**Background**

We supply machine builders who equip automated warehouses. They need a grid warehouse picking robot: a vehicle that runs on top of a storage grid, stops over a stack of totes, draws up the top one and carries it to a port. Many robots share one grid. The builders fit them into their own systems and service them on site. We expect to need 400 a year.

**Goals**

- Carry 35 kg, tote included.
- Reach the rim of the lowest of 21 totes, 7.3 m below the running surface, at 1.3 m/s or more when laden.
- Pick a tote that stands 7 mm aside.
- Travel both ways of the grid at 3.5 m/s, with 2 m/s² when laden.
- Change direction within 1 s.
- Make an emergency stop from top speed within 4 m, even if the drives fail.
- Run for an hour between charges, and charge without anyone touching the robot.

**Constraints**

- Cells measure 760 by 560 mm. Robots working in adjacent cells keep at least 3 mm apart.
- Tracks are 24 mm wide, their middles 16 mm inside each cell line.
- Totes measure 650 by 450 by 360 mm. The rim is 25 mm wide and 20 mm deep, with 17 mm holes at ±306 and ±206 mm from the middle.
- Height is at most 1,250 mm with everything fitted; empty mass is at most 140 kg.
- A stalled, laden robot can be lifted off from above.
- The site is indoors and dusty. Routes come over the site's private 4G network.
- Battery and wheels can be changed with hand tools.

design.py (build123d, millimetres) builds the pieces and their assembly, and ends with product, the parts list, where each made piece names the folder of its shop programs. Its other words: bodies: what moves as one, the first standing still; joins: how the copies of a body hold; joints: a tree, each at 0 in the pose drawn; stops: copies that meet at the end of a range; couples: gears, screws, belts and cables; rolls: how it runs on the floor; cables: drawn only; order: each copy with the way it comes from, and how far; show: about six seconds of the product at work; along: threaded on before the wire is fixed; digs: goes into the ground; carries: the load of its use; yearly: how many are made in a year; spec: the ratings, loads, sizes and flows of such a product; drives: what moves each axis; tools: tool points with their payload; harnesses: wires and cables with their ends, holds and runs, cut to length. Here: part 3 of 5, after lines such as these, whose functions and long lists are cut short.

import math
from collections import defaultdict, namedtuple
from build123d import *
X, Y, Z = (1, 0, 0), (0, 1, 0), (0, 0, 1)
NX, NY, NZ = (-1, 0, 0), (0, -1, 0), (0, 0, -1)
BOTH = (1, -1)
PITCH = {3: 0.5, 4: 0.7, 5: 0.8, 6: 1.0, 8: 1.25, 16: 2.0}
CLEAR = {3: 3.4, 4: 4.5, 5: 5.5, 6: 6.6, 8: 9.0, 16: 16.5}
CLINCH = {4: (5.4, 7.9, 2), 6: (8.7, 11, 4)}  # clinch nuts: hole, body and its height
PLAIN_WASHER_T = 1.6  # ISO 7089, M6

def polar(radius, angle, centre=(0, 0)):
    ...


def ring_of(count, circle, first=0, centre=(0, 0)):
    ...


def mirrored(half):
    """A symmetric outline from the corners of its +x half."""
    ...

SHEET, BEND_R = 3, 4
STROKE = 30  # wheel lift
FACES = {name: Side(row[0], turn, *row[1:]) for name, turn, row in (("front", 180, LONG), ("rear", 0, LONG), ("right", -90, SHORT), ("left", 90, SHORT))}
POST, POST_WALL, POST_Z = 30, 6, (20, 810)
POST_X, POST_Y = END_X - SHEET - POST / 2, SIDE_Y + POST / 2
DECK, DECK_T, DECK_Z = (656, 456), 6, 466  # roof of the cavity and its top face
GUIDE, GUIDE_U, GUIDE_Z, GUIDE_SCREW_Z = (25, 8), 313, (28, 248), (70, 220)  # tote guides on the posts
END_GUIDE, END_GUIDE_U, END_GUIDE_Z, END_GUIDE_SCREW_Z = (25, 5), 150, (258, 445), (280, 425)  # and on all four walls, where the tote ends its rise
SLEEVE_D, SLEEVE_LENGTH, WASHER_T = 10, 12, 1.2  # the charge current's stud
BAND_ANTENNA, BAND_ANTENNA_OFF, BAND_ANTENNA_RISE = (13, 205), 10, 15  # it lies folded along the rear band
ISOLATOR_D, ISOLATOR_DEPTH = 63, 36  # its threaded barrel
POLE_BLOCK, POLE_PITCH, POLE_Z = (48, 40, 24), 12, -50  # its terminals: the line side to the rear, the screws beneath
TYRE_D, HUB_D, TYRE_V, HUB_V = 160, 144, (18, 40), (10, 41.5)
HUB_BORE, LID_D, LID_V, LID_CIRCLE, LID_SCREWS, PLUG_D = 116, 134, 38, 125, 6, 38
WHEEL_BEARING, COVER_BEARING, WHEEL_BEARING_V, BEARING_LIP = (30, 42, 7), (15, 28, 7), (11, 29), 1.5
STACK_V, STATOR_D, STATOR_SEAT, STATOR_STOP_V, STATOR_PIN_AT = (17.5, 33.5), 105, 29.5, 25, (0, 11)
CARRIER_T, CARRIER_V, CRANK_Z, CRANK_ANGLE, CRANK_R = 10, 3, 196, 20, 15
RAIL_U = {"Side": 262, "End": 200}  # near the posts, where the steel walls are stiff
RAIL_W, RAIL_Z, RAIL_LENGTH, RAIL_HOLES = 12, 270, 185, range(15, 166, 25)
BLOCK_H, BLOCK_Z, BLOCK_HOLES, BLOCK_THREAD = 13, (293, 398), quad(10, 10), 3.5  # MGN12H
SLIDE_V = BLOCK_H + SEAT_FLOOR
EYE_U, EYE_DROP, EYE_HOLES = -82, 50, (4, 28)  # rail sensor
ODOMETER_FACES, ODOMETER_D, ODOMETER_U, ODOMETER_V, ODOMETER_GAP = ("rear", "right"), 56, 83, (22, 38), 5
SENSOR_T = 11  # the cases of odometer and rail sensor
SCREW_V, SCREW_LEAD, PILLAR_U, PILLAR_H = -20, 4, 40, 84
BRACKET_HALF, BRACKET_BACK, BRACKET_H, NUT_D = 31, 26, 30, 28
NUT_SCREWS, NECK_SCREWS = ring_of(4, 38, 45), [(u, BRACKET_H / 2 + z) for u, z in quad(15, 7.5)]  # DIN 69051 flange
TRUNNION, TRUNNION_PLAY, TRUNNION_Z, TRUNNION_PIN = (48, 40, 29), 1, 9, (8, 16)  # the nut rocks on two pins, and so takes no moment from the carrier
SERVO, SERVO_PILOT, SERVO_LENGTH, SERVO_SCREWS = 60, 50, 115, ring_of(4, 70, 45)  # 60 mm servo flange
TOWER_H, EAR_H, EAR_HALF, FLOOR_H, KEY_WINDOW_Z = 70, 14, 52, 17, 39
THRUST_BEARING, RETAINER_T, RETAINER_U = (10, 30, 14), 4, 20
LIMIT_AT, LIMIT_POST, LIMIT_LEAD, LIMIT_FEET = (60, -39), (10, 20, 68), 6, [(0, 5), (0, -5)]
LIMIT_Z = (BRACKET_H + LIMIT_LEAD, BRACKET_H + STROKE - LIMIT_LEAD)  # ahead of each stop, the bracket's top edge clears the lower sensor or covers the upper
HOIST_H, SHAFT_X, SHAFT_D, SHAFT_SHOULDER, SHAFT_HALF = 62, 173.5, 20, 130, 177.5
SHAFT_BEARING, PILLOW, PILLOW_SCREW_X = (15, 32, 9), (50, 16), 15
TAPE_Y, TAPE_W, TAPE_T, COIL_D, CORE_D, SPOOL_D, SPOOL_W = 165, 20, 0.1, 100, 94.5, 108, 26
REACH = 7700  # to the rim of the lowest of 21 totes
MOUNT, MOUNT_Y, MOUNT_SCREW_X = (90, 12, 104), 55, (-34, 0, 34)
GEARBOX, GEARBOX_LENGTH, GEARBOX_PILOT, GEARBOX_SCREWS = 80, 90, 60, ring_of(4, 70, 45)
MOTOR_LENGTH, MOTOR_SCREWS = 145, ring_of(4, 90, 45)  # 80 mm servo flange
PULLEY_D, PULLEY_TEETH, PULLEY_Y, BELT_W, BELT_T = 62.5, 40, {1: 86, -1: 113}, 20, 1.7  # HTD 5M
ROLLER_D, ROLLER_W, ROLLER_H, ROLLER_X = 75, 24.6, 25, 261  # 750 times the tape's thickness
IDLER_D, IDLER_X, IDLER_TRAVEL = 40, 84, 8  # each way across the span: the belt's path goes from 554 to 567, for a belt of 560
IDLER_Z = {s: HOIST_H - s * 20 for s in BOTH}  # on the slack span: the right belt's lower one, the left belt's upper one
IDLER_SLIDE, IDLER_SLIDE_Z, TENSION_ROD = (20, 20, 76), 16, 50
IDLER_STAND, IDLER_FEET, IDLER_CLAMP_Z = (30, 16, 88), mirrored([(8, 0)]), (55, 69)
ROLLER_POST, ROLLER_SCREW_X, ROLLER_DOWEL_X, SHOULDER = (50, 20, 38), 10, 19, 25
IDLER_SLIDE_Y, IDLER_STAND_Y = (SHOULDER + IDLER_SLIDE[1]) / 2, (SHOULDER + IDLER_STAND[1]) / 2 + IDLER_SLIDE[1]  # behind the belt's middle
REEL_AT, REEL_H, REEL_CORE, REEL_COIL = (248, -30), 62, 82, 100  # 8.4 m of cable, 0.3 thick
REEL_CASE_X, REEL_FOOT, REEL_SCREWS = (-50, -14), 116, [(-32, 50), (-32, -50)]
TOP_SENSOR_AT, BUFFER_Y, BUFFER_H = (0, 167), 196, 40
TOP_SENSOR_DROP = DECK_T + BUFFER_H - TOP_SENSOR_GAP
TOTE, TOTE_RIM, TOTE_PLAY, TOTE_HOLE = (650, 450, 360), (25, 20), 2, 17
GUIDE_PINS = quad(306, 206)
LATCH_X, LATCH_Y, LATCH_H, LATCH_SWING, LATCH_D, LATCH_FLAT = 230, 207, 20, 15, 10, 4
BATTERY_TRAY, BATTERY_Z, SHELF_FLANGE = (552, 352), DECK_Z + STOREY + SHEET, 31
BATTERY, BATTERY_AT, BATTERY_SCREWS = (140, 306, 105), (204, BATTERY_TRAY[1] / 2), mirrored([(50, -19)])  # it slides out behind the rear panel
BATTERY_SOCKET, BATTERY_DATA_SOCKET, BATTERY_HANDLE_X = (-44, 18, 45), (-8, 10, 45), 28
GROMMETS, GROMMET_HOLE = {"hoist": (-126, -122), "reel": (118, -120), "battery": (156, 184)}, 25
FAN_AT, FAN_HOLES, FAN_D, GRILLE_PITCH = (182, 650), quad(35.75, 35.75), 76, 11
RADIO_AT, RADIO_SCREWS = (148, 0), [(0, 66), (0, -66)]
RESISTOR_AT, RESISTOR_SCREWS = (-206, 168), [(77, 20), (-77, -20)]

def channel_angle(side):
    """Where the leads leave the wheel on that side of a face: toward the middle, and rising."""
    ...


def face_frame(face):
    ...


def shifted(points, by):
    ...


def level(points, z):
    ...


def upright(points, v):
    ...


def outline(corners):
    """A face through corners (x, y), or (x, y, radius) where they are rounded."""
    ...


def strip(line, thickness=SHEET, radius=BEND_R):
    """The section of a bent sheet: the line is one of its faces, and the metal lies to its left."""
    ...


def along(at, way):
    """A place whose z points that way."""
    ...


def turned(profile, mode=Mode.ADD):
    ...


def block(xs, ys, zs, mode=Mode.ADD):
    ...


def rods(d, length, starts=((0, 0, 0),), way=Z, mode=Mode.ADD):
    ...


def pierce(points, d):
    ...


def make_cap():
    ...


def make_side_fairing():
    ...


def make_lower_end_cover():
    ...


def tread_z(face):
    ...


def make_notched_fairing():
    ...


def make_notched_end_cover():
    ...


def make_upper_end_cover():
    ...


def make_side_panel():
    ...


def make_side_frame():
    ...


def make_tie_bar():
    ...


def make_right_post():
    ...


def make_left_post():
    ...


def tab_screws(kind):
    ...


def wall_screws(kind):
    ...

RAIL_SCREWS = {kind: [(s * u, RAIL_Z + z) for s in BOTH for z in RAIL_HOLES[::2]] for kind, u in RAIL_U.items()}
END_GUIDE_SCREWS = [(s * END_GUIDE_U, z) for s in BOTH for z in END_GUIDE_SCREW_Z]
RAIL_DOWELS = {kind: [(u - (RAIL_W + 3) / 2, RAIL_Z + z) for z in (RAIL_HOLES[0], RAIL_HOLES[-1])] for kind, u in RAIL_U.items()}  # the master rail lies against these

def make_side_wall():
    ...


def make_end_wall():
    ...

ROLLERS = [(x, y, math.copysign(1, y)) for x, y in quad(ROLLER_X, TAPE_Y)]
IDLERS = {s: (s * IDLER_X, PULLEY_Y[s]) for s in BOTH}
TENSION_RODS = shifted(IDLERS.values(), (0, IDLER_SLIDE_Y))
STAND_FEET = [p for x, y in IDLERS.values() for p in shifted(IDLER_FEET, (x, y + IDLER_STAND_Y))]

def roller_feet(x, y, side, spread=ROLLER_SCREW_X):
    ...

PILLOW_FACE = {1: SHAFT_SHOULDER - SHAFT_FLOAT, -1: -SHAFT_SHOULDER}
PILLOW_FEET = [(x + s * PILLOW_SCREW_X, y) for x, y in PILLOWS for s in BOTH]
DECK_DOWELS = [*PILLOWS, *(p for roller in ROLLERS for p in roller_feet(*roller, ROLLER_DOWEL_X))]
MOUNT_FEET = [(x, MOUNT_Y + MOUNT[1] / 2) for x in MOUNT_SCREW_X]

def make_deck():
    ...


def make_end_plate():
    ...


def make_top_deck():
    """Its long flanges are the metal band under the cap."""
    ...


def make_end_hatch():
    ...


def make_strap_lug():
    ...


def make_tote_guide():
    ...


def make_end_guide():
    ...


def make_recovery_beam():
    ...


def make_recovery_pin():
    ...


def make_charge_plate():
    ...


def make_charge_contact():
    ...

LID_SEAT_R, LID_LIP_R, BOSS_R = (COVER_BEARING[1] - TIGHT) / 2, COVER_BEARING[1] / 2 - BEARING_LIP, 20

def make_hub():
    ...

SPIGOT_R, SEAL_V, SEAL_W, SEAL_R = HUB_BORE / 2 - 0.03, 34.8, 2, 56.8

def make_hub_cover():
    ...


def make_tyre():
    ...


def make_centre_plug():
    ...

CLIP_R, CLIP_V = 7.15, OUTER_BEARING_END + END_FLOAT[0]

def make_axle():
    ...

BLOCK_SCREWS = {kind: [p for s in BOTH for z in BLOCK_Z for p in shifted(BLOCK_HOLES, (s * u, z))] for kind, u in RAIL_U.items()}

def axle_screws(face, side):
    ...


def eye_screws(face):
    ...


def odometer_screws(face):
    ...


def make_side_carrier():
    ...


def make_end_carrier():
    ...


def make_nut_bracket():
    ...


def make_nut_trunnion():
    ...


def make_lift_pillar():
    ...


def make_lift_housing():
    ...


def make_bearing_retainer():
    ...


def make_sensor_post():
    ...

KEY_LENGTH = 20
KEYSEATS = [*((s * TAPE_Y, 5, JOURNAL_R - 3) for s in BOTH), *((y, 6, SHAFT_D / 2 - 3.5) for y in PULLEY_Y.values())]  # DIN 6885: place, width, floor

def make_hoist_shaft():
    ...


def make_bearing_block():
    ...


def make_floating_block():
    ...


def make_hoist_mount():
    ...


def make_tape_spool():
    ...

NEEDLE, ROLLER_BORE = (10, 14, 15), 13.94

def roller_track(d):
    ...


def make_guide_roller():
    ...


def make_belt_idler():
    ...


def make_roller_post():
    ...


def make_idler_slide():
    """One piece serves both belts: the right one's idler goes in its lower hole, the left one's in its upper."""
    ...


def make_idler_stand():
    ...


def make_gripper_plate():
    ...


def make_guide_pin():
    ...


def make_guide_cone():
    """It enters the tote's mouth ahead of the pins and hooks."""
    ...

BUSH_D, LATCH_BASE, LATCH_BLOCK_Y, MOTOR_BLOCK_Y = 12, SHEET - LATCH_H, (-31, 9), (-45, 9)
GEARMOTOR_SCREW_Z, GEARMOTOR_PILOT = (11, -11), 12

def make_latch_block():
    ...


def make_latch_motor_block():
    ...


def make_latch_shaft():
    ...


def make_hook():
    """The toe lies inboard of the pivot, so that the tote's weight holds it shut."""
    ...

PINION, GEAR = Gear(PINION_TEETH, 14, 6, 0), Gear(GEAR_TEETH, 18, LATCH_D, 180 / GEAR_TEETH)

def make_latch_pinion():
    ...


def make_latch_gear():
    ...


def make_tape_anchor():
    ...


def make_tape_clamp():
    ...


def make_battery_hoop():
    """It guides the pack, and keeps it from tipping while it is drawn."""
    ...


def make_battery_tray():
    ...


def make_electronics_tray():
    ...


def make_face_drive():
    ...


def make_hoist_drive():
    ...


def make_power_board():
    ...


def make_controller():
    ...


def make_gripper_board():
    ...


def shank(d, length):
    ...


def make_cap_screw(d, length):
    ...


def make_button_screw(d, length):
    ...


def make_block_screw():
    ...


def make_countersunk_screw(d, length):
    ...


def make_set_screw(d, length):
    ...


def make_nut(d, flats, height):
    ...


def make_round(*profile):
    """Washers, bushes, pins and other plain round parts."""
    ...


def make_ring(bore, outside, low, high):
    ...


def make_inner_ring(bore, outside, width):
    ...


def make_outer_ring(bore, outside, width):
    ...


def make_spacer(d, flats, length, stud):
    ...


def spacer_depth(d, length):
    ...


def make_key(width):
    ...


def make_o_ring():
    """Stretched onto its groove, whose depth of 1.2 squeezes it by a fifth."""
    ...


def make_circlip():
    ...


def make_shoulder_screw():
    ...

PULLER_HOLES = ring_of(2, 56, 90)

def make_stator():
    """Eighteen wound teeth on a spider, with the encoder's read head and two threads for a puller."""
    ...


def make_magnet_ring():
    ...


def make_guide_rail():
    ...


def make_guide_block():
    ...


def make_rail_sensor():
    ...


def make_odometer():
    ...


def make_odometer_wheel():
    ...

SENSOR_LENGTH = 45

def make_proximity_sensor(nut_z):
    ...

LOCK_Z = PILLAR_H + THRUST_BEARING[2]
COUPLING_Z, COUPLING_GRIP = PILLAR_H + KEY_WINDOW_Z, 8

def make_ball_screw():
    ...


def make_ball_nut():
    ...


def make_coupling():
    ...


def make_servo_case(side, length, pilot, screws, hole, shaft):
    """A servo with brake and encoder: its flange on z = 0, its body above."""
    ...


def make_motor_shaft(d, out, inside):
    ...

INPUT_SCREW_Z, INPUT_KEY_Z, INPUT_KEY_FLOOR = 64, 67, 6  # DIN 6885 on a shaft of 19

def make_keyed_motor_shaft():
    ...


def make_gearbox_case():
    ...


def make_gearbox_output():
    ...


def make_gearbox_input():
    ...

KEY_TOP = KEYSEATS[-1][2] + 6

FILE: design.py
def make_pulley():
    with BuildPart() as pulley:
        with BuildSketch():
            Circle(PULLEY_D / 2)
            pierce(ring_of(PULLEY_TEETH, PULLEY_D - 1.1), 3.2)
        extrude(amount=11, both=True)
        for s in BOTH:
            rods(68, 1.5, [(0, 0, s * 11)], (0, 0, s))
        Cylinder(SHAFT_D / 2 + 0.01, 26, mode=Mode.SUBTRACT)
        block((0, KEY_TOP + 0.3), (-3.01, 3.01), (-13, 13), Mode.SUBTRACT)
        rods(5, PULLEY_D, way=X, mode=Mode.SUBTRACT)
    return pulley.part


def tangent(a, b):
    """Where a band leaves wheel a and meets wheel b; a wheel is (x, y, radius), negative if the band runs round it clockwise."""
    angle = math.degrees(math.atan2(b[1] - a[1], b[0] - a[0]) - math.acos((a[2] - b[2]) / math.dist(a[:2], b[:2])))
    return polar(a[2], angle, a), polar(b[2], angle, b)


def belt_loop(thickness):
    r = PULLEY_D / 2 + thickness
    first, idler, second = (0, 0, r), (IDLER_X, IDLER_Z[1] - HOIST_H, thickness - BELT_T - IDLER_D / 2), (SHAFT_X, 0, r)
    runs = [tangent(first, idler), tangent(idler, second), tangent(second, first)]
    crowns = [(IDLER_X, idler[1] - idler[2]), (SHAFT_X + r, 0), (-r, 0)]
    return Face(Wire([e for k in range(3) for e in (Edge.make_line(*runs[k]), Edge.make_three_point_arc(runs[k][1], crowns[k], runs[(k + 1) % 3][0]))]))


def make_hoist_belt():
    with BuildPart() as belt:
        with BuildSketch(Plane.XZ):
            add(belt_loop(BELT_T))
            add(belt_loop(0), mode=Mode.SUBTRACT)
        extrude(amount=BELT_W / 2, both=True)
    return belt.part


def make_reel_case():
    """It holds the spring motor and the slip ring."""
    with BuildPart() as case:
        with BuildSketch(Plane.YZ.offset(REEL_CASE_X[0])):
            add(outline(mirrored([(42, 0), (42, REEL_H + 42, 40)])))
        extrude(amount=REEL_CASE_X[1] - REEL_CASE_X[0])
        block(REEL_CASE_X, (-REEL_FOOT / 2, REEL_FOOT / 2), (0, 3))
        rods(20.06, 26, [(REEL_CASE_X[1], 0, REEL_H)], NX, Mode.SUBTRACT)
        rods(CLEAR[4], 3, level(REEL_SCREWS, 0), mode=Mode.SUBTRACT)
    return case.part


def make_reel_drum():
    with BuildPart() as drum:
        Cylinder(SPOOL_D / 2, SPOOL_W)
        turned(roller_track(REEL_CORE), Mode.SUBTRACT)
        rods(20, 25 - REEL_CASE_X[1], way=NZ)
    return drum.part


def make_buffer():
    return make_round(*shank(6, 6), (3, 0), (12.5, 0), (12.5, BUFFER_H, 3), (0, BUFFER_H))


GEARMOTOR_LENGTH = 78


def make_gearmotor_case():
    with BuildPart() as case:
        turned([(3.03, -2), (GEARMOTOR_PILOT / 2 - 0.02, -2), (GEARMOTOR_PILOT / 2 - 0.02, 0), (14, 0), (14, 34), (13.6, 34), (13.6, GEARMOTOR_LENGTH, 2),
                (0, GEARMOTOR_LENGTH), (0, 15), (3.03, 15)])
        rods(3, 6, [(x, 0, 0) for x in GEARMOTOR_SCREW_Z], mode=Mode.SUBTRACT)
    return case.part


def make_flat_sensor():
    with BuildPart() as sensor:
        block((-12, 11), (-4, 4), (0, 7))
        rods(3.2, 7, mode=Mode.SUBTRACT)
    return sensor.part


def make_flanged_box(size, screws, hole, foot):
    """A case on a base plate that reaches out to its screws."""
    with BuildPart() as unit:
        with BuildSketch():
            RectangleRounded(*size[:2], 4)
        extrude(amount=size[2])
        with BuildSketch():
            RectangleRounded(*(max(size[k], 2 * abs(screws[0][k]) + 3 * hole) for k in (0, 1)), 4)
            pierce(screws, hole)
        extrude(amount=foot)
    return unit.part


def shroud(mouth, plug, outside):
    """A socket that opens upward; plug is its size across and how deep it goes in."""
    with Locations(mouth):
        Box(*outside, align=(Align.CENTER, Align.CENTER, Align.MAX))
        Box(plug[0] + 0.3, plug[1] + 0.3, plug[2], align=(Align.CENTER, Align.CENTER, Align.MAX), mode=Mode.SUBTRACT)


def make_battery():
    across = (-BATTERY[0] / 2, BATTERY[0] / 2)
    with BuildPart() as battery:
        block(across, (-BATTERY[1], 0), (0, BATTERY[2]))
        chamfer(battery.faces().sort_by(Axis.Y)[0].edges(), 4)
        block(across, (0, SHEET), (-SHELF_FLANGE, BATTERY[2]))
        with BuildSketch(Plane.YZ.offset(BATTERY_HANDLE_X)):
            add(strip([(SHEET, 2), (40, 2), (40, BATTERY[2] - 2), (SHEET, BATTERY[2] - 2)], 7, 6))
        extrude(amount=6, both=True)
        rods(CLEAR[6], SHEET, upright(BATTERY_SCREWS, 0), Y, Mode.SUBTRACT)
        shroud(BATTERY_SOCKET, (21, 10, 10), (32, 34, 32))  # XT90
        rods(4.5, 11, level(shifted(mirrored([(5.5, 0)]), BATTERY_SOCKET), BATTERY_SOCKET[2]), NZ)
        shroud(BATTERY_DATA_SOCKET, (7.8, 4.5, 4.5), (16, 16, 14))  # JST PH 3
    return battery.part


RADIO, RADIO_PORTS, RADIO_SOCKET = (70, 116, 26), [(-4, -44), (22, -44), (22, 44), (-4, 44)], (20, -18, 32)


def make_radio():
    with BuildPart() as radio:
        add(make_flanged_box(RADIO, RADIO_SCREWS, CLEAR[4], 2))
        rods(6.35, 6, level(RADIO_PORTS, RADIO[2]))  # SMA
        shroud(RADIO_SOCKET, (12.3, 5.7, 5), (15, 8.5, 6))  # JST XH 4
    return radio.part


def make_fan():
    with BuildPart() as fan:
        with BuildSketch():
            RectangleRounded(80, 80, 4)
            pierce([(0, 0)], FAN_D)
            pierce(FAN_HOLES, CLEAR[4])
            Circle(17)
        extrude(amount=25)
        for spans in (((-39, 39), (-2, 2)), ((-2, 2), (-39, 39))):
            block(*spans, (22, 25))
        with Locations((0, 0, 11)):
            with PolarLocations(25, 7):
                Box(21, 18, 1.2, rotation=(50, 0, 0))
    return fan.part


def make_grommet():
    r = GROMMET_HOLE / 2
    return make_round((r - 2, 1.5), (r + 1.5, 1.5), (r + 1.5, 0), (r, 0), (r, -SHEET), (r + 1.5, -SHEET), (r + 1.5, -SHEET - 1.5), (r - 2, -SHEET - 1.5))


SMA_STEM = [(0, -11), (3.175, -11), (3.175, 0)]


def make_long_antenna():
    return make_round(*SMA_STEM, (7, 0), (7, 42), (5.5, 46), (5.5, 66), (4.5, 72), (3, 222, 2), (0, 222))


def make_short_antenna():
    return make_round(*SMA_STEM, (6, 0), (6, 48), (4.5, 54), (4, 162, 3), (0, 162))


def make_band_antenna():
    d, length = BAND_ANTENNA
    with BuildPart() as antenna:
        turned([*SMA_STEM, (7, 0), (7, BAND_ANTENNA_OFF + 8, 2), (0, BAND_ANTENNA_OFF + 8)])
        rods(d, length, [(0, 0, BAND_ANTENNA_OFF)], X)
        fillet(antenna.edges().sort_by(Axis.X)[-1], 4)
    return antenna.part


def make_status_lamp():
    return make_round((0, -20), (11, -20), (11, 0), (28, 0), (28, 22), (26, 22), (26, 53, 24), (0, 53))


def make_stop_button():
    return make_round((0, -38), (10, -38), (10, -14), (11, -14), (11, 0), (15, 0), (15, 12), (11, 12), (11, 22), (19, 24), (19, 36, 5), (0, 36))


def make_isolator():
    with BuildPart() as switch:
        turned([(0, -ISOLATOR_DEPTH), (ISOLATOR_D / 2, -ISOLATOR_DEPTH), (ISOLATOR_D / 2, 0), (40, 0), (40, 12), (33, 20), (24, 20), (24, 26), (0, 26)])
        with BuildSketch(Plane.XY.offset(26)):
            Circle(35)
            pierce(ring_of(6, 84), 24)
        extrude(amount=22)
        with Locations((0, 0, -ISOLATOR_DEPTH)):
            Box(*POLE_BLOCK, align=(Align.CENTER, Align.CENTER, Align.MAX))
        for s in BOTH:
            poles = [((k - 1.5) * POLE_PITCH, s * POLE_BLOCK[1] / 2) for k in range(4)]
            rods(3.5, 12, level(poles, POLE_Z), (0, -s, 0), Mode.SUBTRACT)
            rods(7, 5, level(shifted(poles, (0, -6 * s)), -ISOLATOR_DEPTH - POLE_BLOCK[2]), mode=Mode.SUBTRACT)
    return switch.part


def make_tote():
    length, width, height = TOTE
    with BuildPart() as tote:
        with BuildSketch():
            RectangleRounded(length, width, 15)
        extrude(amount=-height)
        with BuildSketch(Plane.XY.offset(-TOTE_RIM[1])):
            RectangleRounded(length - 7, width - 7, 12)
        extrude(amount=TOTE_RIM[1] + 4 - height, mode=Mode.SUBTRACT)
        with BuildSketch():
            RectangleRounded(length - 2 * TOTE_RIM[0], width - 2 * TOTE_RIM[0], 25)
            with Locations(*GUIDE_PINS):
                Circle(TOTE_HOLE / 2)
        extrude(amount=-TOTE_RIM[1], mode=Mode.SUBTRACT)
        with BuildSketch(Plane.YZ):
            with Locations((0, -60)):
                SlotOverall(130, 36)
        extrude(amount=length, both=True, mode=Mode.SUBTRACT)
    return tote.part


# ---------------------------------------------------------------- parts list
pieces, makers = {}, {}
AL_SHEET, AL_BAR, STAINLESS = "aluminium 5052-H32", "aluminium 6061-T6", "stainless steel 304"
WHITE, BLACK = "#e2e0e5 plastic", "black plastic"
for maker, material, finish in (
        (make_cap, "ABS", "#1f6fd2 plastic"), (make_side_fairing, "ABS", WHITE), (make_lower_end_cover, "ABS", WHITE), (make_upper_end_cover, "ABS", WHITE),
        (make_notched_fairing, "ABS", WHITE), (make_notched_end_cover, "ABS", WHITE),
        (make_side_panel, AL_SHEET, "#e2e0e5 paint"), (make_side_frame, AL_SHEET, "aluminium"), (make_tie_bar, AL_BAR, "aluminium"),
        (make_right_post, "aluminium 6063-T6", "aluminium"), (make_left_post, "aluminium 6063-T6", "aluminium"),
        (make_side_wall, "galvanised steel DX51D", "zinc steel"), (make_end_wall, "galvanised steel DX51D", "zinc steel"), (make_deck, AL_BAR, "aluminium"),
        (make_end_plate, AL_SHEET, "#55565a paint"), (make_top_deck, AL_SHEET, "#6a6a6c paint"), (make_strap_lug, "structural steel S355", "black paint"),
        (make_end_hatch, AL_SHEET, "aluminium"), (make_tote_guide, "HDPE", "white plastic"), (make_end_guide, "HDPE", "white plastic"),
        (make_recovery_beam, AL_BAR, "aluminium"), (make_recovery_pin, "stainless steel 303", "stainless steel"),
        (make_charge_plate, "PC V0", "white plastic"), (make_charge_contact, "copper", "copper"),
        (make_hub, AL_BAR, "aluminium"), (make_hub_cover, AL_BAR, "#858488 paint"), (make_tyre, "TPU", "#38363a plastic"), (make_centre_plug, "TPE", BLACK),
        (make_axle, "steel C45", "blackened steel"), (make_side_carrier, AL_SHEET, "#77746f paint"), (make_end_carrier, AL_SHEET, "#77746f paint"),
        (make_nut_bracket, AL_BAR, "aluminium"), (make_nut_trunnion, AL_BAR, "aluminium"), (make_lift_pillar, AL_BAR, "aluminium"), (make_lift_housing, AL_BAR, "aluminium"),
        (make_bearing_retainer, STAINLESS, "stainless steel"), (make_sensor_post, AL_BAR, "aluminium"),
        (make_hoist_shaft, "steel C45", "blackened steel"), (make_bearing_block, AL_BAR, "aluminium"), (make_hoist_mount, AL_BAR, "aluminium"),
        (make_tape_spool, AL_BAR, "aluminium"), (make_belt_idler, "acetal (POM)", "white plastic"), (make_guide_roller, "acetal (POM)", "white plastic"),
        (make_roller_post, AL_BAR, "aluminium"), (make_gripper_plate, AL_SHEET, "aluminium"), (make_guide_pin, "stainless steel 303", "stainless steel"),
        (make_guide_cone, "acetal (POM)", "white plastic"),
        (make_latch_block, AL_BAR, "aluminium"), (make_latch_motor_block, AL_BAR, "aluminium"), (make_latch_shaft, "stainless steel 303", "stainless steel"),
        (make_hook, STAINLESS, "stainless steel"), (make_latch_pinion, "stainless steel 303", "stainless steel"), (make_latch_gear, "brass C360", "brass"),
        (make_tape_anchor, AL_BAR, "aluminium"), (make_tape_clamp, STAINLESS, "stainless steel"),
        (make_battery_tray, AL_SHEET, "aluminium"), (make_battery_hoop, AL_SHEET, "aluminium"), (make_electronics_tray, AL_SHEET, "aluminium"),
        (make_floating_block, AL_BAR, "aluminium"), (make_idler_slide, AL_BAR, "aluminium"), (make_idler_stand, AL_BAR, "aluminium"),
        *((board, "FR4", "green plastic") for board in (make_face_drive, make_hoist_drive, make_power_board, make_controller, make_gripper_board))):
    folder = maker.__name__.removeprefix("make_")
    title = folder.replace("_", " ").capitalize()
    pieces[title], makers[title] = {"folder": folder, "material": material, "finish": finish}, (maker,)


def buy(name, sold_as, maker, *sizes, **words):
    pieces[name], makers[name] = {"bought": sold_as, **words}, (maker, *sizes)
    return name


def thread(male, d, start, end, pitch=None):
    return {"male": male, "d": d, "pitch": pitch or PITCH[d], "from": start, "to": end}


def axial(male, d, start, end, pitch=None, at=(0, 0)):
    return thread(male, d, (*at, start), (*at, end), pitch)


SCREWS = {"Cap": ("ISO4762", make_cap_screw), "Button": ("ISO7380", make_button_screw), "Countersunk": ("ISO10642", make_countersunk_screw), "Set": ("ISO4026", make_set_screw)}


def screw(kind, d, length):
    return buy(f"{kind} screw M{d}x{length}", f"{SCREWS[kind][0]} M{d}x{length}", SCREWS[kind][1], d, length, finish="stainless steel")


def spacer(d, length):
    flats, stud = {3: (5.5, 6), 4: (8, 6), 8: (13, 14)}[d]
    return buy(f"Spacer M{d}x{length}", f"hexagon spacer, male-female, M{d} x {length}", make_spacer, d, flats, length, stud, material="stainless steel 303", finish="stainless steel",
               threads=[axial(True, d, 0, -stud), axial(False, d, length, length - spacer_depth(d, length))])


STEEL = {"material": "bearing steel 100Cr6", "finish": "steel"}
for title, sold_as, size in (("Wheel", "thin-section ball bearing 6806-2RS C4", WHEEL_BEARING), ("Cover", "thin-section ball bearing 6902-2RS C4", COVER_BEARING),
                             ("Hoist", "deep-groove ball bearing 6002-2RS C3", SHAFT_BEARING), ("Lift", "double-row angular ball bearing 3200-2RS", THRUST_BEARING)):
    buy(f"{title} bearing inner ring", sold_as, make_inner_ring, *size, **STEEL)
    buy(f"{title} bearing outer ring", sold_as, make_outer_ring, *size, **STEEL)
for size in ((4, 7, 3.2), (5, 8, 4.7), (6, 10, 5.2), (8, 13, 6.8), (16, 24, 14.8)):
    buy(f"Nut M{size[0]}", f"ISO4032 M{size[0]}", make_nut, *size)
buy("Lock nut", "ISO4035 M10x1", make_nut, 10, 16, 5)
buy("Panel nut", "panel nut M22 x 1.5", make_nut, 22, 27, 5, material="PA6", finish=BLACK, threads=[axial(False, 22, 0, 5, 1.5)])

buy("Antenna nut", "SMA bulkhead nut 1/4-36", make_nut, 6.35, 8, 2, material="brass C360", finish="brass", threads=[axial(False, 6.35, 0, 2, 0.706)])
for d, (hole, body, height) in CLINCH.items():
    buy(f"Clinch nut M{d}", f"CLINCH M{d}", make_round, (d / 2, -0.9), (hole / 2, -0.9), (hole / 2, 0), (body / 2, 0), (body / 2, height), (d / 2, height))
buy("Panel stud", "STUD M4x8", make_ring, 0, 4, 0, 8, finish="#e2e0e5 paint")
buy("Contact screw", "ISO10642 M5x30", make_countersunk_screw, 5, 30, material="brass C360", finish="brass")
buy("Adjuster rod", "ROD M6x35", make_ring, 0, 6, -35, 0)
buy("Tension rod", f"ROD M6x{TENSION_ROD}", make_ring, 0, 6, -TENSION_ROD, 0)
buy("Washer M6", "ISO7089 M6", make_ring, 6.4, 12, 0, PLAIN_WASHER_T)
for title, (d, length) in (("Stator pin", (4, 10)), ("Deck dowel", (4, 10)), ("Rail dowel", (3, 6)), ("Trunnion pin", TRUNNION_PIN)):
    buy(title, f"ISO2338 {d}x{length}", make_ring, 0, d, 0, length)
buy("Block screw", "button screw M3 x 10 with captive washer 7 x 1", make_block_screw, material=STAINLESS, finish="stainless steel", threads=[axial(True, 3, -1, -10)])
buy("Contact sleeve", "brass spacer sleeve 5.3 x 10 x 12", make_ring, 5.3, SLEEVE_D, 0, SLEEVE_LENGTH, material="brass C360", finish="brass")
buy("Contact washer", "conical spring washer DIN 6796, 5, pressed flat", make_ring, 5.3, 11, 0, WASHER_T, material="spring steel", finish="zinc steel")
buy("Pad washer", "washer ISO 7093, 5.3 x 15 x 1.2", make_ring, 5.3, 15, 0, WASHER_T, material=STAINLESS, finish="stainless steel")
buy("Spool washer", "shaft end washer 5.3 x 25 x 2", make_ring, 5.3, 25, 0, 2, material=STAINLESS, finish="stainless steel")
buy("Hook washer", "washer ISO 7093, 4.3 x 12 x 1", make_ring, 4.3, 12, 0, 1, material=STAINLESS, finish="stainless steel")
buy("Circlip", "circlip DIN 471, 15 x 1", make_circlip, material="spring steel", finish="blackened steel", flexible=True)
buy("Hub seal", "ORING 113x1.5", make_o_ring, material="rubber NBR", finish="black rubber")
for width in (5, 6):
    buy(f"Key {width}x{width}", f"parallel key DIN 6885 A {width} x {width} x {KEY_LENGTH}", make_key, width, material="steel C45", finish="steel")
buy("Latch bush", "sintered bronze bush 10 x 12 x 12", make_ring, LATCH_D + 0.06, BUSH_D + 0.04, -6, 6, material="sintered bronze", finish="bronze")
buy("Needle bearing", "drawn-cup needle bearing HK1015", make_ring, NEEDLE[0] + 0.02, NEEDLE[1], -NEEDLE[2] / 2, NEEDLE[2] / 2, **STEEL, grams=6)
buy("Shoulder screw", "shoulder screw ISO 7379, 10 x 25, M8", make_shoulder_screw, material="alloy steel 42CrMo4", finish="blackened steel", threads=[axial(True, 8, 0, -12)])
buy("Grommet", "rubber grommet 21 x 25 x 3", make_grommet, material="rubber EPDM", finish="black rubber")
buy("Buffer", "rubber buffer 25 x 40, stud M6", make_buffer, material="rubber NR", finish="black rubber", threads=[axial(True, 6, 0, -6)])

HUB_MOTOR = "frameless outer-rotor motor 116 x 16, 48 V 200 W, 4 N m (10 peak), 480 rpm, with absolute encoder read head, winding thermistor and potted cable"
buy("Wheel stator", HUB_MOTOR, make_stator, material="electrical steel M270-35A", finish="copper", grams=820, threads=[axial(False, 5, 28, 19, at=p) for p in PULLER_HOLES])
buy("Wheel magnet ring", HUB_MOTOR, make_magnet_ring, material="mild steel S235", finish="steel", grams=190)
buy("Encoder ring", "magnetic encoder ring 40 x 46 x 4, absolute", make_ring, 2 * BOSS_R + 0.06, 46, 29.7, 33.7, material="stainless steel 430", finish=BLACK, grams=9)
GUIDE_UNIT = "linear guide MGN12H, rail 185 with two wiped blocks"
buy("Guide rail", GUIDE_UNIT, make_guide_rail, **STEEL, grams=124)
buy("Guide block", GUIDE_UNIT, make_guide_block, **STEEL, grams=54, threads=[thread(False, 3, (u, BLOCK_H, z), (u, BLOCK_H - BLOCK_THREAD, z)) for u, z in BLOCK_HOLES])
BALL_SCREW = "ball screw 16 x 4 with flange nut, ends machined"
buy("Ball screw", BALL_SCREW, make_ball_screw, **STEEL, grams=140, threads=[axial(True, 10, LOCK_Z + 7, LOCK_Z - 1, 1)])
buy("Ball nut", BALL_SCREW, make_ball_nut, **STEEL, grams=180)
buy("Coupling", "bellows shaft coupling 30 x 30, bores 8 and 14, 5 N m", make_coupling, material=AL_BAR, finish="aluminium", grams=45,
    threads=[thread(False, 4, (0, 15, s * COUPLING_GRIP), (0, 5.5 + 1.5 * s, s * COUPLING_GRIP)) for s in BOTH])
LIFT_MOTOR = "servo motor 60 mm, 48 V 250 W, 0.8 N m (2.4 peak), 3000 rpm, with 48 V spring brake of 2 N m and batteryless multi-turn absolute encoder"
buy("Lift motor", LIFT_MOTOR, make_servo_case, SERVO, SERVO_LENGTH, SERVO_PILOT, SERVO_SCREWS, CLEAR[5], 14, material=AL_BAR, finish="black paint", grams=1400)
buy("Lift motor shaft", LIFT_MOTOR, make_motor_shaft, 14, 30, 60, material="steel C45", finish="steel")
HOIST_MOTOR = "servo motor 80 mm, 48 V 750 W, 2.4 N m (7.2 peak), 3000 rpm, with 48 V spring brake of 6 N m and batteryless multi-turn absolute encoder"
buy("Hoist motor", HOIST_MOTOR, make_servo_case, GEARBOX, MOTOR_LENGTH, 70, MOTOR_SCREWS, CLEAR[6], 19, material=AL_BAR, finish="black paint", grams=3200)
buy("Hoist motor shaft", HOIST_MOTOR, make_keyed_motor_shaft, material="steel C45", finish="steel")
HOIST_GEARBOX = "planetary gearbox 80 mm, 10:1, 38 N m (60 peak), long shaft"
buy("Gearbox", HOIST_GEARBOX, make_gearbox_case, material="steel C45", finish="steel", grams=1450,
    threads=[*(axial(False, 6, 0, 12, at=p) for p in GEARBOX_SCREWS), *(axial(False, 6, GEARBOX_LENGTH, GEARBOX_LENGTH - 12, at=p) for p in MOTOR_SCREWS)])
buy("Gearbox output", HOIST_GEARBOX, make_gearbox_output, material="alloy steel 42CrMo4", finish="steel", grams=450)
buy("Gearbox input", HOIST_GEARBOX, make_gearbox_input, material="steel C45", finish="steel", grams=200,
    threads=[thread(False, 6, (0, 22, INPUT_SCREW_Z), (0, INPUT_KEY_FLOOR + 6, INPUT_SCREW_Z))])
buy("Pulley", "timing pulley HTD 5M, 40 teeth, bore 20 with keyway", make_pulley, material=AL_BAR, finish="aluminium", threads=[thread(False, 5, (PULLEY_D / 2 - 2, 0, 0), (KEY_TOP, 0, 0))])
buy("Hoist belt", "toothed belt HTD 560-5M-20, high-power grade", make_hoist_belt, material="rubber CR", finish="black rubber", grams=48)
buy("Lifting tape", "stainless lifting tape 20 x 0.1, 8.4 m, wound", make_ring, CORE_D, COIL_D, -TAPE_W / 2, TAPE_W / 2, material="stainless spring steel 301", finish="stainless steel")
buy("Flat cable", "flat reeling cable, 4 cores of 0.35 mm2, 20 x 0.3, 8.4 m, wound", make_ring, REEL_CORE, REEL_COIL, -TAPE_W / 2, TAPE_W / 2,
    material="PET", finish="#c98a2b plastic", grams=160)
CABLE_REEL = "spring cable reel, constant torque, 8 N over 32 turns, 2 m/s, with slip ring of 4 circuits 5 A"
buy("Cable reel", CABLE_REEL, make_reel_case, material="PA6-GF30", finish=BLACK, grams=750)
buy("Cable reel drum", CABLE_REEL, make_reel_drum, material="PA6-GF30", finish=BLACK, grams=140)
MEASURING_WHEEL = "measuring wheel encoder 24 V 0.5 W, wheel 56, sprung onto the rail inside its case"
buy("Odometer", MEASURING_WHEEL, make_odometer, material=AL_BAR, finish="black paint", grams=60)
buy("Odometer wheel", MEASURING_WHEEL, make_odometer_wheel, material=AL_BAR, finish="aluminium", grams=70)
LATCH_MOTOR = "DC gear motor 28 mm with encoder, 24 V 6 W, 1 N m (2 peak), 30 rpm"
buy("Latch motor", LATCH_MOTOR, make_gearmotor_case, material="mild steel S235", finish="zinc steel", grams=190, threads=[axial(False, 3, 0, 6, at=(x, 0)) for x in GEARMOTOR_SCREW_Z])
buy("Latch motor shaft", LATCH_MOTOR, make_motor_shaft, PINION.bore, 26, 15, material="steel C45", finish="steel", grams=10)
buy("Rail sensor", "laser reflex sensor 24 V 0.4 W", make_rail_sensor, material="ABS", finish="#b8b030 plastic", grams=25)
for title, principle, sees, nut_z in (("Limit sensor", "inductive", "2 mm on any metal", LIMIT_AT[0] + LIMIT_POST[0] / 2 - BRACKET_HALF - 1),
                                      ("Top sensor", "optical", "30 mm with background suppression", TOP_SENSOR_DROP)):
    buy(title, f"{principle} {title.lower()} M8 x 1 with lock nut, {sees}, 24 V 0.2 W", make_proximity_sensor, nut_z,
        material="brass C360", finish="nickel", grams=18, threads=[axial(True, 8, 0, SENSOR_LENGTH, 1)])
buy("Latch sensor", "flat inductive sensor, face on top, analogue to 4 mm, 24 V 0.2 W", make_flat_sensor, material="PBT-GF30", finish="#d06a1c plastic", grams=6)
buy("Landed sensor", "flat optical sensor 24 V 0.3 W", make_flat_sensor, material="PBT-GF30", finish=BLACK, grams=6)
TERMINAL, RESISTOR = (24, 32, 26), (140, 60, 30)
buy("Cable terminal", "flat cable terminal box with strain relief", make_flanged_box, TERMINAL, [(0, 22), (0, -22)], CLEAR[3], 3, material="PA6", finish=BLACK, grams=20)
buy("Battery", "lithium-ion battery 48 V 30 Ah in a metal case with handle, with protection board, thermistors and 40 A fuse", make_battery, material=AL_SHEET, finish="#2c3440 paint", grams=8500)
buy("Dump resistor", "aluminium-housed braking resistor 1.5 ohm, 200 W, 4 kJ a pulse, with thermostat", make_flanged_box, RESISTOR, RESISTOR_SCREWS, CLEAR[4], 3, material=AL_BAR, finish="#c9a23a paint", grams=480)
buy("Radio", "private 4G radio modem 24 V 8 W, four SMA ports", make_radio, material=AL_BAR, finish="#39404a paint", grams=260)
buy("Fan", "fan 80 x 25, 24 V 2 W", make_fan, material="PBT-GF30", finish=BLACK, grams=85)
for title, maker in (("Long antenna", make_long_antenna), ("Short antenna", make_short_antenna), ("Band antenna", make_band_antenna)):
    buy(title, f"{title.lower()}, whip on an SMA bulkhead", maker, material="ABS", finish=BLACK, grams=30, threads=[axial(True, 6.35, 0, -11, 0.706)])
buy("Status lamp", "dome indicator lamp, green and amber LED, 24 V 2 W", make_status_lamp, material="PC", finish="#ffc93c plastic", grams=60, threads=[axial(True, 22, 0, -14, 1.5)])
buy("Stop button", "emergency stop button 22 mm, two breaking contacts, 24 V 3 A", make_stop_button, material="PA6", finish="#b3202a plastic", grams=45,
    threads=[axial(True, 22, 0, -14, 1.5)])
buy("Isolator", "rotary battery isolator switch, four poles, 60 V 63 A", make_isolator, material="PA6-GF30 V0", finish=BLACK, grams=380, threads=[axial(True, ISOLATOR_D, 0, -16, 1.5)])
buy("Isolator nut", f"panel nut M{ISOLATOR_D} x 1.5", make_nut, ISOLATOR_D, 75, 8, material="PA6", finish=BLACK, threads=[axial(False, ISOLATOR_D, 0, 8, 1.5)])
buy("Tote", "grocery tote 650 x 450 x 360", make_tote, material="PP", finish="#d9d6cc plastic", prop=True)


# ---------------------------------------------------------------- assembly
# Every screw, nut and spacer in metal, but for the charge contacts', goes in with medium threadlocker. All ball bearings are sealed, and none has more than one ring pressed.
places, bodies = defaultdict(list), {"frame": []}
joins, joints, couples, stops, drives, cables = [], [], [], [], [], []


class Bench:
    """A sub-assembly in its own frame: it places copies, and keeps the steps that put them."""

    def __init__(self, name, frame=Location(), body="frame"):
        self.name, self.frame, self.body, self.steps = name, frame, body, []

    def point(self, *at):
        return [round(c, 3) for c in (self.frame * Pos(*at)).position]

    def way(self, way):
        return [round(c, 5) for c in ((self.frame * Pos(*way)).position - self.frame.position).normalized()]

    def copy(self, piece, at=(0, 0, 0), body=None):
        places[piece].append(self.frame * (at if isinstance(at, Location) else Pos(*at)))
        name = f"{piece}-{len(places[piece])}"
        bodies.setdefault(body or self.body, []).append(name)
        return name

    def step(self, names, way=Z, travel=40, **words):
        coming = {} if not self.steps or "in_place" in words or "path" in words else {"from": self.way(way), "travel": travel}
        self.steps.append({"put": list(names), **coming, **words})
        return names

    def put(self, piece, at=(0, 0, 0), way=Z, travel=40, body=None, **words):
        return self.step([self.copy(piece, at, body)], way, travel, **words)[0]

    def fix(self, piece, points, way, travel=40, body=None):
        """Screws, nuts and spacers, each with its axis along the way that it comes from."""
        return self.step([self.copy(piece, along(p, way), body) for p in points], way, travel)

    def clinch(self, size, sheet, points, way):
        self.press(f"Clinch nut M{size}", sheet, points, way)

    def press(self, piece, seat, points, way):
        joins.extend([pin, seat, "press"] for pin in self.fix(piece, points, way))

    def bearing(self, title, at, inner_body, outer_body, way=Z, travel=50):
        return self.step([self.copy(f"{title} bearing inner ring", at, inner_body), self.copy(f"{title} bearing outer ring", at, outer_body)], way, travel)

    def mount(self, unit, way=Z, travel=60, **words):
        coming = {} if not self.steps or "path" in words else {"from": self.way(way), "travel": travel}
        self.steps += [{"group": unit.name, "steps": unit.steps}, {"put": ["@" + unit.name], **coming, **words}]

    def joint(self, name, kind, on, at=(0, 0, 0), axis=Z, **words):
        joints.append({"name": name, "type": kind, "on": on, "moves": name, "at": self.point(*at), "axis": self.way(axis), **words})


def build_wheel(name, frame, carrier_name):
    wheel = Bench(name, frame, name)
    axle = wheel.put("Axle", body=carrier_name)
    pin = wheel.put("Stator pin", (*STATOR_PIN_AT, STATOR_STOP_V - 6.5), body=carrier_name)
    rotor = Bench(name + " rotor", frame, name)
    hub = rotor.put("Hub")
    tyre, magnets = rotor.put("Tyre", in_place="poured"), rotor.put("Wheel magnet ring")
    inboard = rotor.bearing("Wheel", (0, 0, WHEEL_BEARING_V[0]), carrier_name, name)
    wheel.mount(rotor)
    stator = wheel.put("Wheel stator", body=carrier_name)
    lid = Bench(name + " cover", frame, name)
    cover = lid.put("Hub cover")
    outboard = lid.bearing("Cover", (0, 0, WHEEL_BEARING_V[1]), carrier_name, name, NZ)
    encoder = lid.put("Encoder ring", way=NZ)
    lid.put("Hub seal", (0, 0, SEAL_V + SEAL_W / 2), NZ)
    wheel.mount(lid)
    wheel.fix(screw("Countersunk", 3, 10), level(ring_of(LID_SCREWS, LID_CIRCLE), HUB_V[1]), Z)
    clip = wheel.put("Circlip", (0, 0, CLIP_V + 0.05), body=carrier_name)
    plug = wheel.put("Centre plug")
    joins.extend([[tyre, hub, "overmould"], [magnets, hub, "glue"], [encoder, cover, "glue"], [pin, axle, "press"], [stator, axle, "press"], [clip, axle, "snap"],
                  [plug, cover, "snap"], [inboard[1], hub, "press"], [outboard[1], cover, "press"]])
    wheel.joint(name, "hinge", carrier_name, (0, 0, sum(TYRE_V) / 2))
    drives.append({"joint": name, "by": [stator, magnets], "rated": 4, "peak": 10, "speed": 2880})  # ramped, and held to 2.5 m/s2: empty, the robot tips at 4.2
    wheel.stator, wheel.tyre = stator, tyre
    return wheel


def build_lift(name, face):
    """The lift unit of one face, with z = 0 on the deck under its ball screw."""
    frame, moving, turning = face_frame(face) * Pos(0, SCREW_V, DECK_Z), name + " lift", name + " lift screw"
    spindle, nut_z = Bench(name + " spindle", frame, turning), face.raised + BRACKET_H
    ball_screw, nut = spindle.step([spindle.copy("Ball screw"), spindle.copy("Ball nut", (0, 0, nut_z), moving)])
    trunnion = spindle.put("Nut trunnion", (0, 0, face.raised), NZ, 70, moving)
    spindle.fix(screw("Cap", 5, 20), level(NUT_SCREWS, nut_z + 10), Z, body=moving)
    bracket = spindle.put("Nut bracket", (0, 0, face.raised), Y, 70, moving)
    for s in BOTH:
        pin = spindle.fix("Trunnion pin", [(s * (BRACKET_HALF - TRUNNION_PIN[1]), 0, face.raised + TRUNNION_Z)], (s, 0, 0), body=moving)
        joins.append([*pin, trunnion, "press"])
    spindle.bearing("Lift", (0, 0, PILLAR_H), turning, "frame")
    spindle.put("Lock nut", (0, 0, LOCK_Z))
    lift = Bench(name + " lift unit", frame)
    lift.put("Lift housing", (0, 0, PILLAR_H))
    lift.mount(spindle, NZ)
    lift.put("Bearing retainer", (0, 0, PILLAR_H), NY, 70)
    lift.fix(screw("Cap", 4, 22), [(s * RETAINER_U, 0, PILLAR_H + FLOOR_H) for s in BOTH], Z, 90)
    lift.put("Coupling", (0, 0, COUPLING_Z), travel=60, body=turning)
    top = PILLAR_H + TOWER_H
    motor = lift.step([lift.copy("Lift motor", (0, 0, top)), lift.copy("Lift motor shaft", (0, 0, top), turning)])
    lift.fix(screw("Cap", 5, 16), level(SERVO_SCREWS, top + 7), Z, 130)
    lift.fix(screw("Set", 4, 8), [(0, 11.5, COUPLING_Z - COUPLING_GRIP), (0, 14.5, COUPLING_Z + COUPLING_GRIP)], Y, body=turning)
    pillars = lift.step([lift.copy("Lift pillar", (s * PILLAR_U, 0, 0)) for s in BOTH[:1]], X) + lift.step([lift.copy("Lift pillar", (-PILLAR_U, 0, 0))], NX)
    lift.fix(screw("Cap", 8, 30), [(s * PILLAR_U, 0, PILLAR_H + EAR_H) for s in BOTH], Z)
    lift.joint(moving, "slide", "frame", range=[-face.raised, STROKE - face.raised])
    lift.joint(turning, "hinge", "frame", (0, 0, PILLAR_H))
    couples.append({"follows": turning, "drive": moving, "ratio": -360 / SCREW_LEAD, "between": [ball_screw, nut], "unit": True})
    stops.extend([{"joint": moving, "at": -face.raised, "between": [bracket, "Deck-1"]}, {"joint": moving, "at": STROKE - face.raised, "between": [bracket, pillars[0]]}])
    drives.append({"joint": moving, "by": motor, "rated": 1130, "peak": 3390, "speed": 200, "brake": True})  # 0.8 N m on a lead of 4, at 90%
    lift.motor = motor[0]
    return lift


robot = Bench("robot")
UNDER = DECK_Z - DECK_T
robot.press("Deck dowel", robot.put("Deck", (0, 0, DECK_Z)), level(DECK_DOWELS, UNDER), Z)


def on_robot(frame, body="frame"):
    """A frame of reference whose steps are those of the whole robot."""
    bench = Bench("robot", frame, body)
    bench.steps = robot.steps
    return bench


# Walls, posts and guides
walls = {name: on_robot(face_frame(face)) for name, face in FACES.items()}
for name, face in FACES.items():
    wall = walls[name]
    wall.sheet = wall.put(f"{face.kind} wall", way=Y)
    wall.fix(screw("Button", 5, 10), level(tab_screws(face.kind), DECK_Z + SHEET), Z)
for name in ("front", "rear"):
    wall = walls[name]
    wall.step([wall.copy(piece, (s * POST_X, POST / 2, 0)) for piece, s in (("Right post", 1), ("Left post", -1))], Y, 50)
    wall.fix(screw("Button", 5, 10), upright(wall_screws("Side"), -SHEET), NY, 20)
    wall.step([wall.copy("Tote guide", (s * GUIDE_U, -GUIDE[1] / 2, 0)) for s in BOTH], NZ, 250)
    wall.fix(screw("Countersunk", 4, 16), [(s * GUIDE_U, -GUIDE[1], z) for s in BOTH for z in GUIDE_SCREW_Z], NY, 25)
for name, face in FACES.items():
    wall = walls[name]
    if face.kind == "End":
        wall.fix(screw("Button", 5, 10), upright(wall_screws("End"), 0), Y)
    wall.step([wall.copy("End guide", (s * END_GUIDE_U, -SHEET - END_GUIDE[1] / 2, 0)) for s in BOTH], NZ, 250)
    wall.fix(screw("Countersunk", 3, 8), upright(END_GUIDE_SCREWS, -SHEET - END_GUIDE[1]), NY, 25)
    wall.press("Rail dowel", wall.sheet, upright(RAIL_DOWELS[face.kind], -SHEET - 0.5), Y)
    rails = [wall.copy("Guide rail", (s * RAIL_U[face.kind], 0, RAIL_Z)) for s in BOTH]
    wall.step(rails, Y)
    wall.fix(screw("Cap", 3, 8), upright(RAIL_SCREWS[face.kind], 3.5), Y)
    for z in reversed(BLOCK_Z):
        wall.step([wall.copy("Guide block", (s * RAIL_U[face.kind], 0, z + face.raised), name + " lift") for s in BOTH], NZ, 220)

# Lift units and wheel modules. The second rail and the pillars are only snug until the carrier has been run up and down;
# then the rail is tightened through the carrier's key holes, and the pillars last.
wheels, modules, lifts = {}, {}, {}
for name, face in FACES.items():
    wall, moving = walls[name], name + " lift"
    lifts[name] = build_lift(name, face)
    wall.mount(lifts[name], Z, 360)
    wall.fix(screw("Cap", 8, 20), [(s * PILLAR_U, SCREW_V, UNDER) for s in BOTH], NZ)
    limits = Bench(name + " limit sensors", wall.frame * Pos(*LIMIT_AT, DECK_Z))
    limits.put("Sensor post")
    wall.limits = limits.fix("Limit sensor", [(BRACKET_HALF + 1 - LIMIT_AT[0], 0, z) for z in LIMIT_Z], X)
    wall.mount(limits, NY)
    wall.fix(screw("Cap", 4, 12), level(shifted(LIMIT_FEET, LIMIT_AT), UNDER), NZ)
    module = modules[name] = Bench(name + " wheel module", wall.frame * Pos(0, 0, face.raised), moving)
    module.plate = module.put(f"{face.kind} carrier")
    for s, hand in zip(BOTH, "AB"):
        frame = module.frame * Pos(s * face.wheel_u, 0, face.wheel_z) * Rot(-90, 0, 0) * Rot(0, 0, -channel_angle(s))
        wheels[name, s] = build_wheel(f"{name} wheel {hand}", frame, moving)
        module.mount(wheels[name, s], Y)
    module.fix(screw("Countersunk", 5, 16), upright([p for s in BOTH for p in axle_screws(face, s)], CARRIER_V - CARRIER_T), NY)
    module.eye = module.put("Rail sensor", (EYE_U, CARRIER_V, face.wheel_z - EYE_DROP), Y)
    module.fix(screw("Cap", 3, 16), upright(eye_screws(face), CARRIER_V + SENSOR_T), Y)
    if name in ODOMETER_FACES:
        hub_at = (ODOMETER_U, 0, tread_z(face) + ODOMETER_D / 2)
        module.odometer, module.measuring_wheel = module.step([module.copy("Odometer", (0, 0, tread_z(face))), module.copy("Odometer wheel", along(hub_at, Y), name + " odometer")], Y)
        module.fix(screw("Cap", 3, 16), upright(odometer_screws(face), CARRIER_V + SENSOR_T), Y)
        module.joint(name + " odometer", "hinge", moving, (hub_at[0], CARRIER_V + SENSOR_T / 2, hub_at[2]), Y)
    wall.mount(module, Y)
    slide = on_robot(module.frame, moving)
    slide.fix("Block screw", upright(BLOCK_SCREWS[face.kind], SLIDE_V + 1), Y)
    slide.fix(screw("Countersunk", 5, 16), upright(shifted(NECK_SCREWS, (0, DECK_Z)), SLIDE_V), Y)

# Hoist
hoist = on_robot(Pos(0, 0, DECK_Z))
for k, (x, y, side) in enumerate(ROLLERS, 1):
    name = f"roller {k}"
    unit = Bench(name, hoist.frame * Pos(x, y, 0) * Rot(0, 0, 90 - 90 * side))
    roller = unit.put("Guide roller", along((0, 0, ROLLER_H), Y), body=name)
    joins.append([unit.put("Needle bearing", along((0, 0, ROLLER_H), Y), Y, body=name), roller, "press"])
    unit.put("Roller post", (0, (SHOULDER + ROLLER_POST[1]) / 2, 0), Y)
    unit.fix("Shoulder screw", [(0, SHOULDER / 2, ROLLER_H)], NY, 50)
    unit.joint(name, "hinge", "frame", (0, 0, ROLLER_H), Y)
    hoist.mount(unit, Z, 360)
    hoist.fix(screw("Cap", 5, 16), level(roller_feet(x, y, side), -DECK_T), NZ)
# A belt is tensioned, to 200 N a span, by the nuts of its idler's rod; then the slide is clamped to its stand
for s, side in zip(BOTH, ("right", "left")):
    name, axle = side + " idler", along((0, 0, IDLER_Z[s]), Y)
    unit = Bench(name, hoist.frame * Pos(*IDLERS[s], 0))
    roller = unit.put("Belt idler", axle, body=name)
    joins.append([unit.put("Needle bearing", axle, Y, body=name), roller, "press"])
    unit.put("Idler slide", (0, IDLER_SLIDE_Y, 0), Y)
    unit.fix("Shoulder screw", [(0, SHOULDER / 2, IDLER_Z[s])], NY, 50)
    unit.put("Tension rod", (0, IDLER_SLIDE_Y, IDLER_SLIDE_Z + 13), NZ)
    unit.put("Nut M6", (0, IDLER_SLIDE_Y, 0), NZ)
    unit.put("Idler stand", (0, IDLER_STAND_Y, 0), Y)
    back = IDLER_STAND_Y + IDLER_STAND[1] / 2
    unit.fix("Washer M6", [(0, back, z) for z in IDLER_CLAMP_Z], Y)
    unit.fix(screw("Cap", 6, 30), [(0, back + PLAIN_WASHER_T, z) for z in IDLER_CLAMP_Z], Y)
    unit.joint(name, "hinge", "frame", (0, 0, IDLER_Z[s]), Y)
    hoist.mount(unit, Z, 360)
hoist.fix(screw("Cap", 6, 16), level(STAND_FEET, -DECK_T), NZ)
hoist.fix("Nut M6", level(TENSION_RODS, -DECK_T), NZ)
winch = Bench("winch", hoist.frame * Plane((0, MOUNT_Y, HOIST_H), x_dir=Z, z_dir=NY).location)
gearbox = winch.step([winch.copy("Gearbox"), winch.copy("Gearbox input", body="hoist rotor"), winch.copy("Gearbox output", body="winch")])
servo = Bench("hoist servo", winch.frame)
hoist_motor = servo.step([servo.copy("Hoist motor", (0, 0, GEARBOX_LENGTH)), servo.copy("Hoist motor shaft", (0, 0, GEARBOX_LENGTH), "hoist rotor")])
servo.put("Key 6x6", Location((0, INPUT_KEY_FLOOR, INPUT_KEY_Z), 90), Y, 50, "hoist rotor")
winch.mount(servo, Z, 50)
winch.fix(screw("Cap", 6, 16), level(MOTOR_SCREWS, GEARBOX_LENGTH + 7), Z, 160)
winch.fix(screw("Set", 6, 8), [(0, INPUT_KEY_FLOOR + 6 + 8, INPUT_SCREW_Z)], Y, body="hoist rotor")
winch.put("Hoist mount", Plane((0, 0, 0), x_dir=Y, z_dir=NZ).location, NZ, 90)
winch.fix(screw("Cap", 6, 20), level(GEARBOX_SCREWS, -MOUNT[1]), NZ)
driving = {}
for s, y in PULLEY_Y.items():
    winch.put("Key 6x6", (KEYSEATS[-1][2], 0, MOUNT_Y - y), X, 60, "winch")
    driving[s] = winch.put("Pulley", (0, 0, MOUNT_Y - y), NZ, 70, "winch")
    winch.fix(screw("Set", 5, 12), [(KEY_TOP + 12, 0, MOUNT_Y - y)], X, body="winch")
hoist.mount(winch, Z, 360)
hoist.fix(screw("Cap", 6, 16), level(MOUNT_FEET, -DECK_T), NZ)
WINCH_TURN = 360 * (COIL_D / 2 - math.sqrt(COIL_D ** 2 / 4 - REACH * TAPE_T / math.pi)) / TAPE_T  # two turns stay on the core
hoist.joint("winch", "hinge", "frame", (0, MOUNT_Y, HOIST_H), Y, range=[0, round(WINCH_TURN)])
hoist.joint("hoist rotor", "hinge", "frame", (0, MOUNT_Y - GEARBOX_LENGTH, HOIST_H), Y)
couples.append({"follows": "hoist rotor", "drive": "winch", "ratio": 10, "between": gearbox[1:], "unit": True})
drives.append({"joint": "winch", "by": hoist_motor, "rated": 22.8, "peak": 60, "speed": 1800, "brake": True})
for s, side in zip(BOTH, ("right", "left")):
    name = side + " hoist shaft"
    line = Bench(name, hoist.frame * Plane((s * SHAFT_X, 0, HOIST_H), x_dir=Z, z_dir=Y).location, name)
    shaft = line.put("Hoist shaft")
    line.put("Key 6x6", (KEYSEATS[-1][2], 0, PULLEY_Y[s]), X)
    pulley = line.put("Pulley", (0, 0, PULLEY_Y[s]), Z, 120)
    line.fix(screw("Set", 5, 12), [(KEY_TOP + 12, 0, PULLEY_Y[s])], X)
    hoist.joint(name, "hinge", "frame", (s * SHAFT_X, 0, HOIST_H), Y)
    for end in BOTH:
        out = (0, 0, end)
        rings = line.bearing("Hoist", along((0, 0, end * SHAFT_SHOULDER), out), name, "frame", out, 60)
        seat = Plane((0, 0, PILLOW_FACE[end]), x_dir=(0, -end, 0), z_dir=out).location
        line.put("Floating block" if end > 0 else "Bearing block", seat, out, 60, "frame")
        if end < 0:
            line.put("Bearing retainer", seat, NX, 70, "frame")
            line.fix(screw("Cap", 4, 22), [(0, k * RETAINER_U, PILLOW_FACE[end] - PILLOW[1]) for k in BOTH], out, body="frame")
        line.put("Key 5x5", (KEYSEATS[0][2], 0, end * TAPE_Y), X)
        spool = line.put("Tape spool", along((0, 0, end * TAPE_Y), out), out, 50)
        line.fix("Spool washer", [(0, 0, end * (TAPE_Y + SPOOL_W / 2))], out)
        line.fix(screw("Button", 5, 12), [(0, 0, end * (TAPE_Y + SPOOL_W / 2 + 2))], out)
        line.fix(screw("Countersunk", 4, 10), [(CORE_D / 2 - 0.3, 0, end * TAPE_Y)], X)
        tape = line.put("Lifting tape", (0, 0, end * TAPE_Y), in_place="wound")
        joins.extend([[rings[0], shaft, "press"], [tape, spool, "linked"]])
    hoist.mount(line, Z, 360)
    belt = hoist.put("Hoist belt", Pos(0, PULLEY_Y[s], HOIST_H) * Rot(0, 90 - 90 * s, 0), in_place="wound")  # endless: slipped over the shaft's end while its blocks are loose
    couples.append({"follows": name, "drive": "winch", "between": [pulley, driving[s]], "belt": belt})
hoist.fix(screw("Cap", 6, 16), level(PILLOW_FEET, -DECK_T), NZ)
# The flat cable has a spring reel of its own, so that it need not pay out as the tapes do: only its pull turns the drum
reel_at = along((*REEL_AT, REEL_H), X)
reel = Bench("cable reel", hoist.frame)
drum = reel.step([reel.copy("Cable reel", (*REEL_AT, 0)), reel.copy("Cable reel drum", reel_at, "reel drum")])[1]
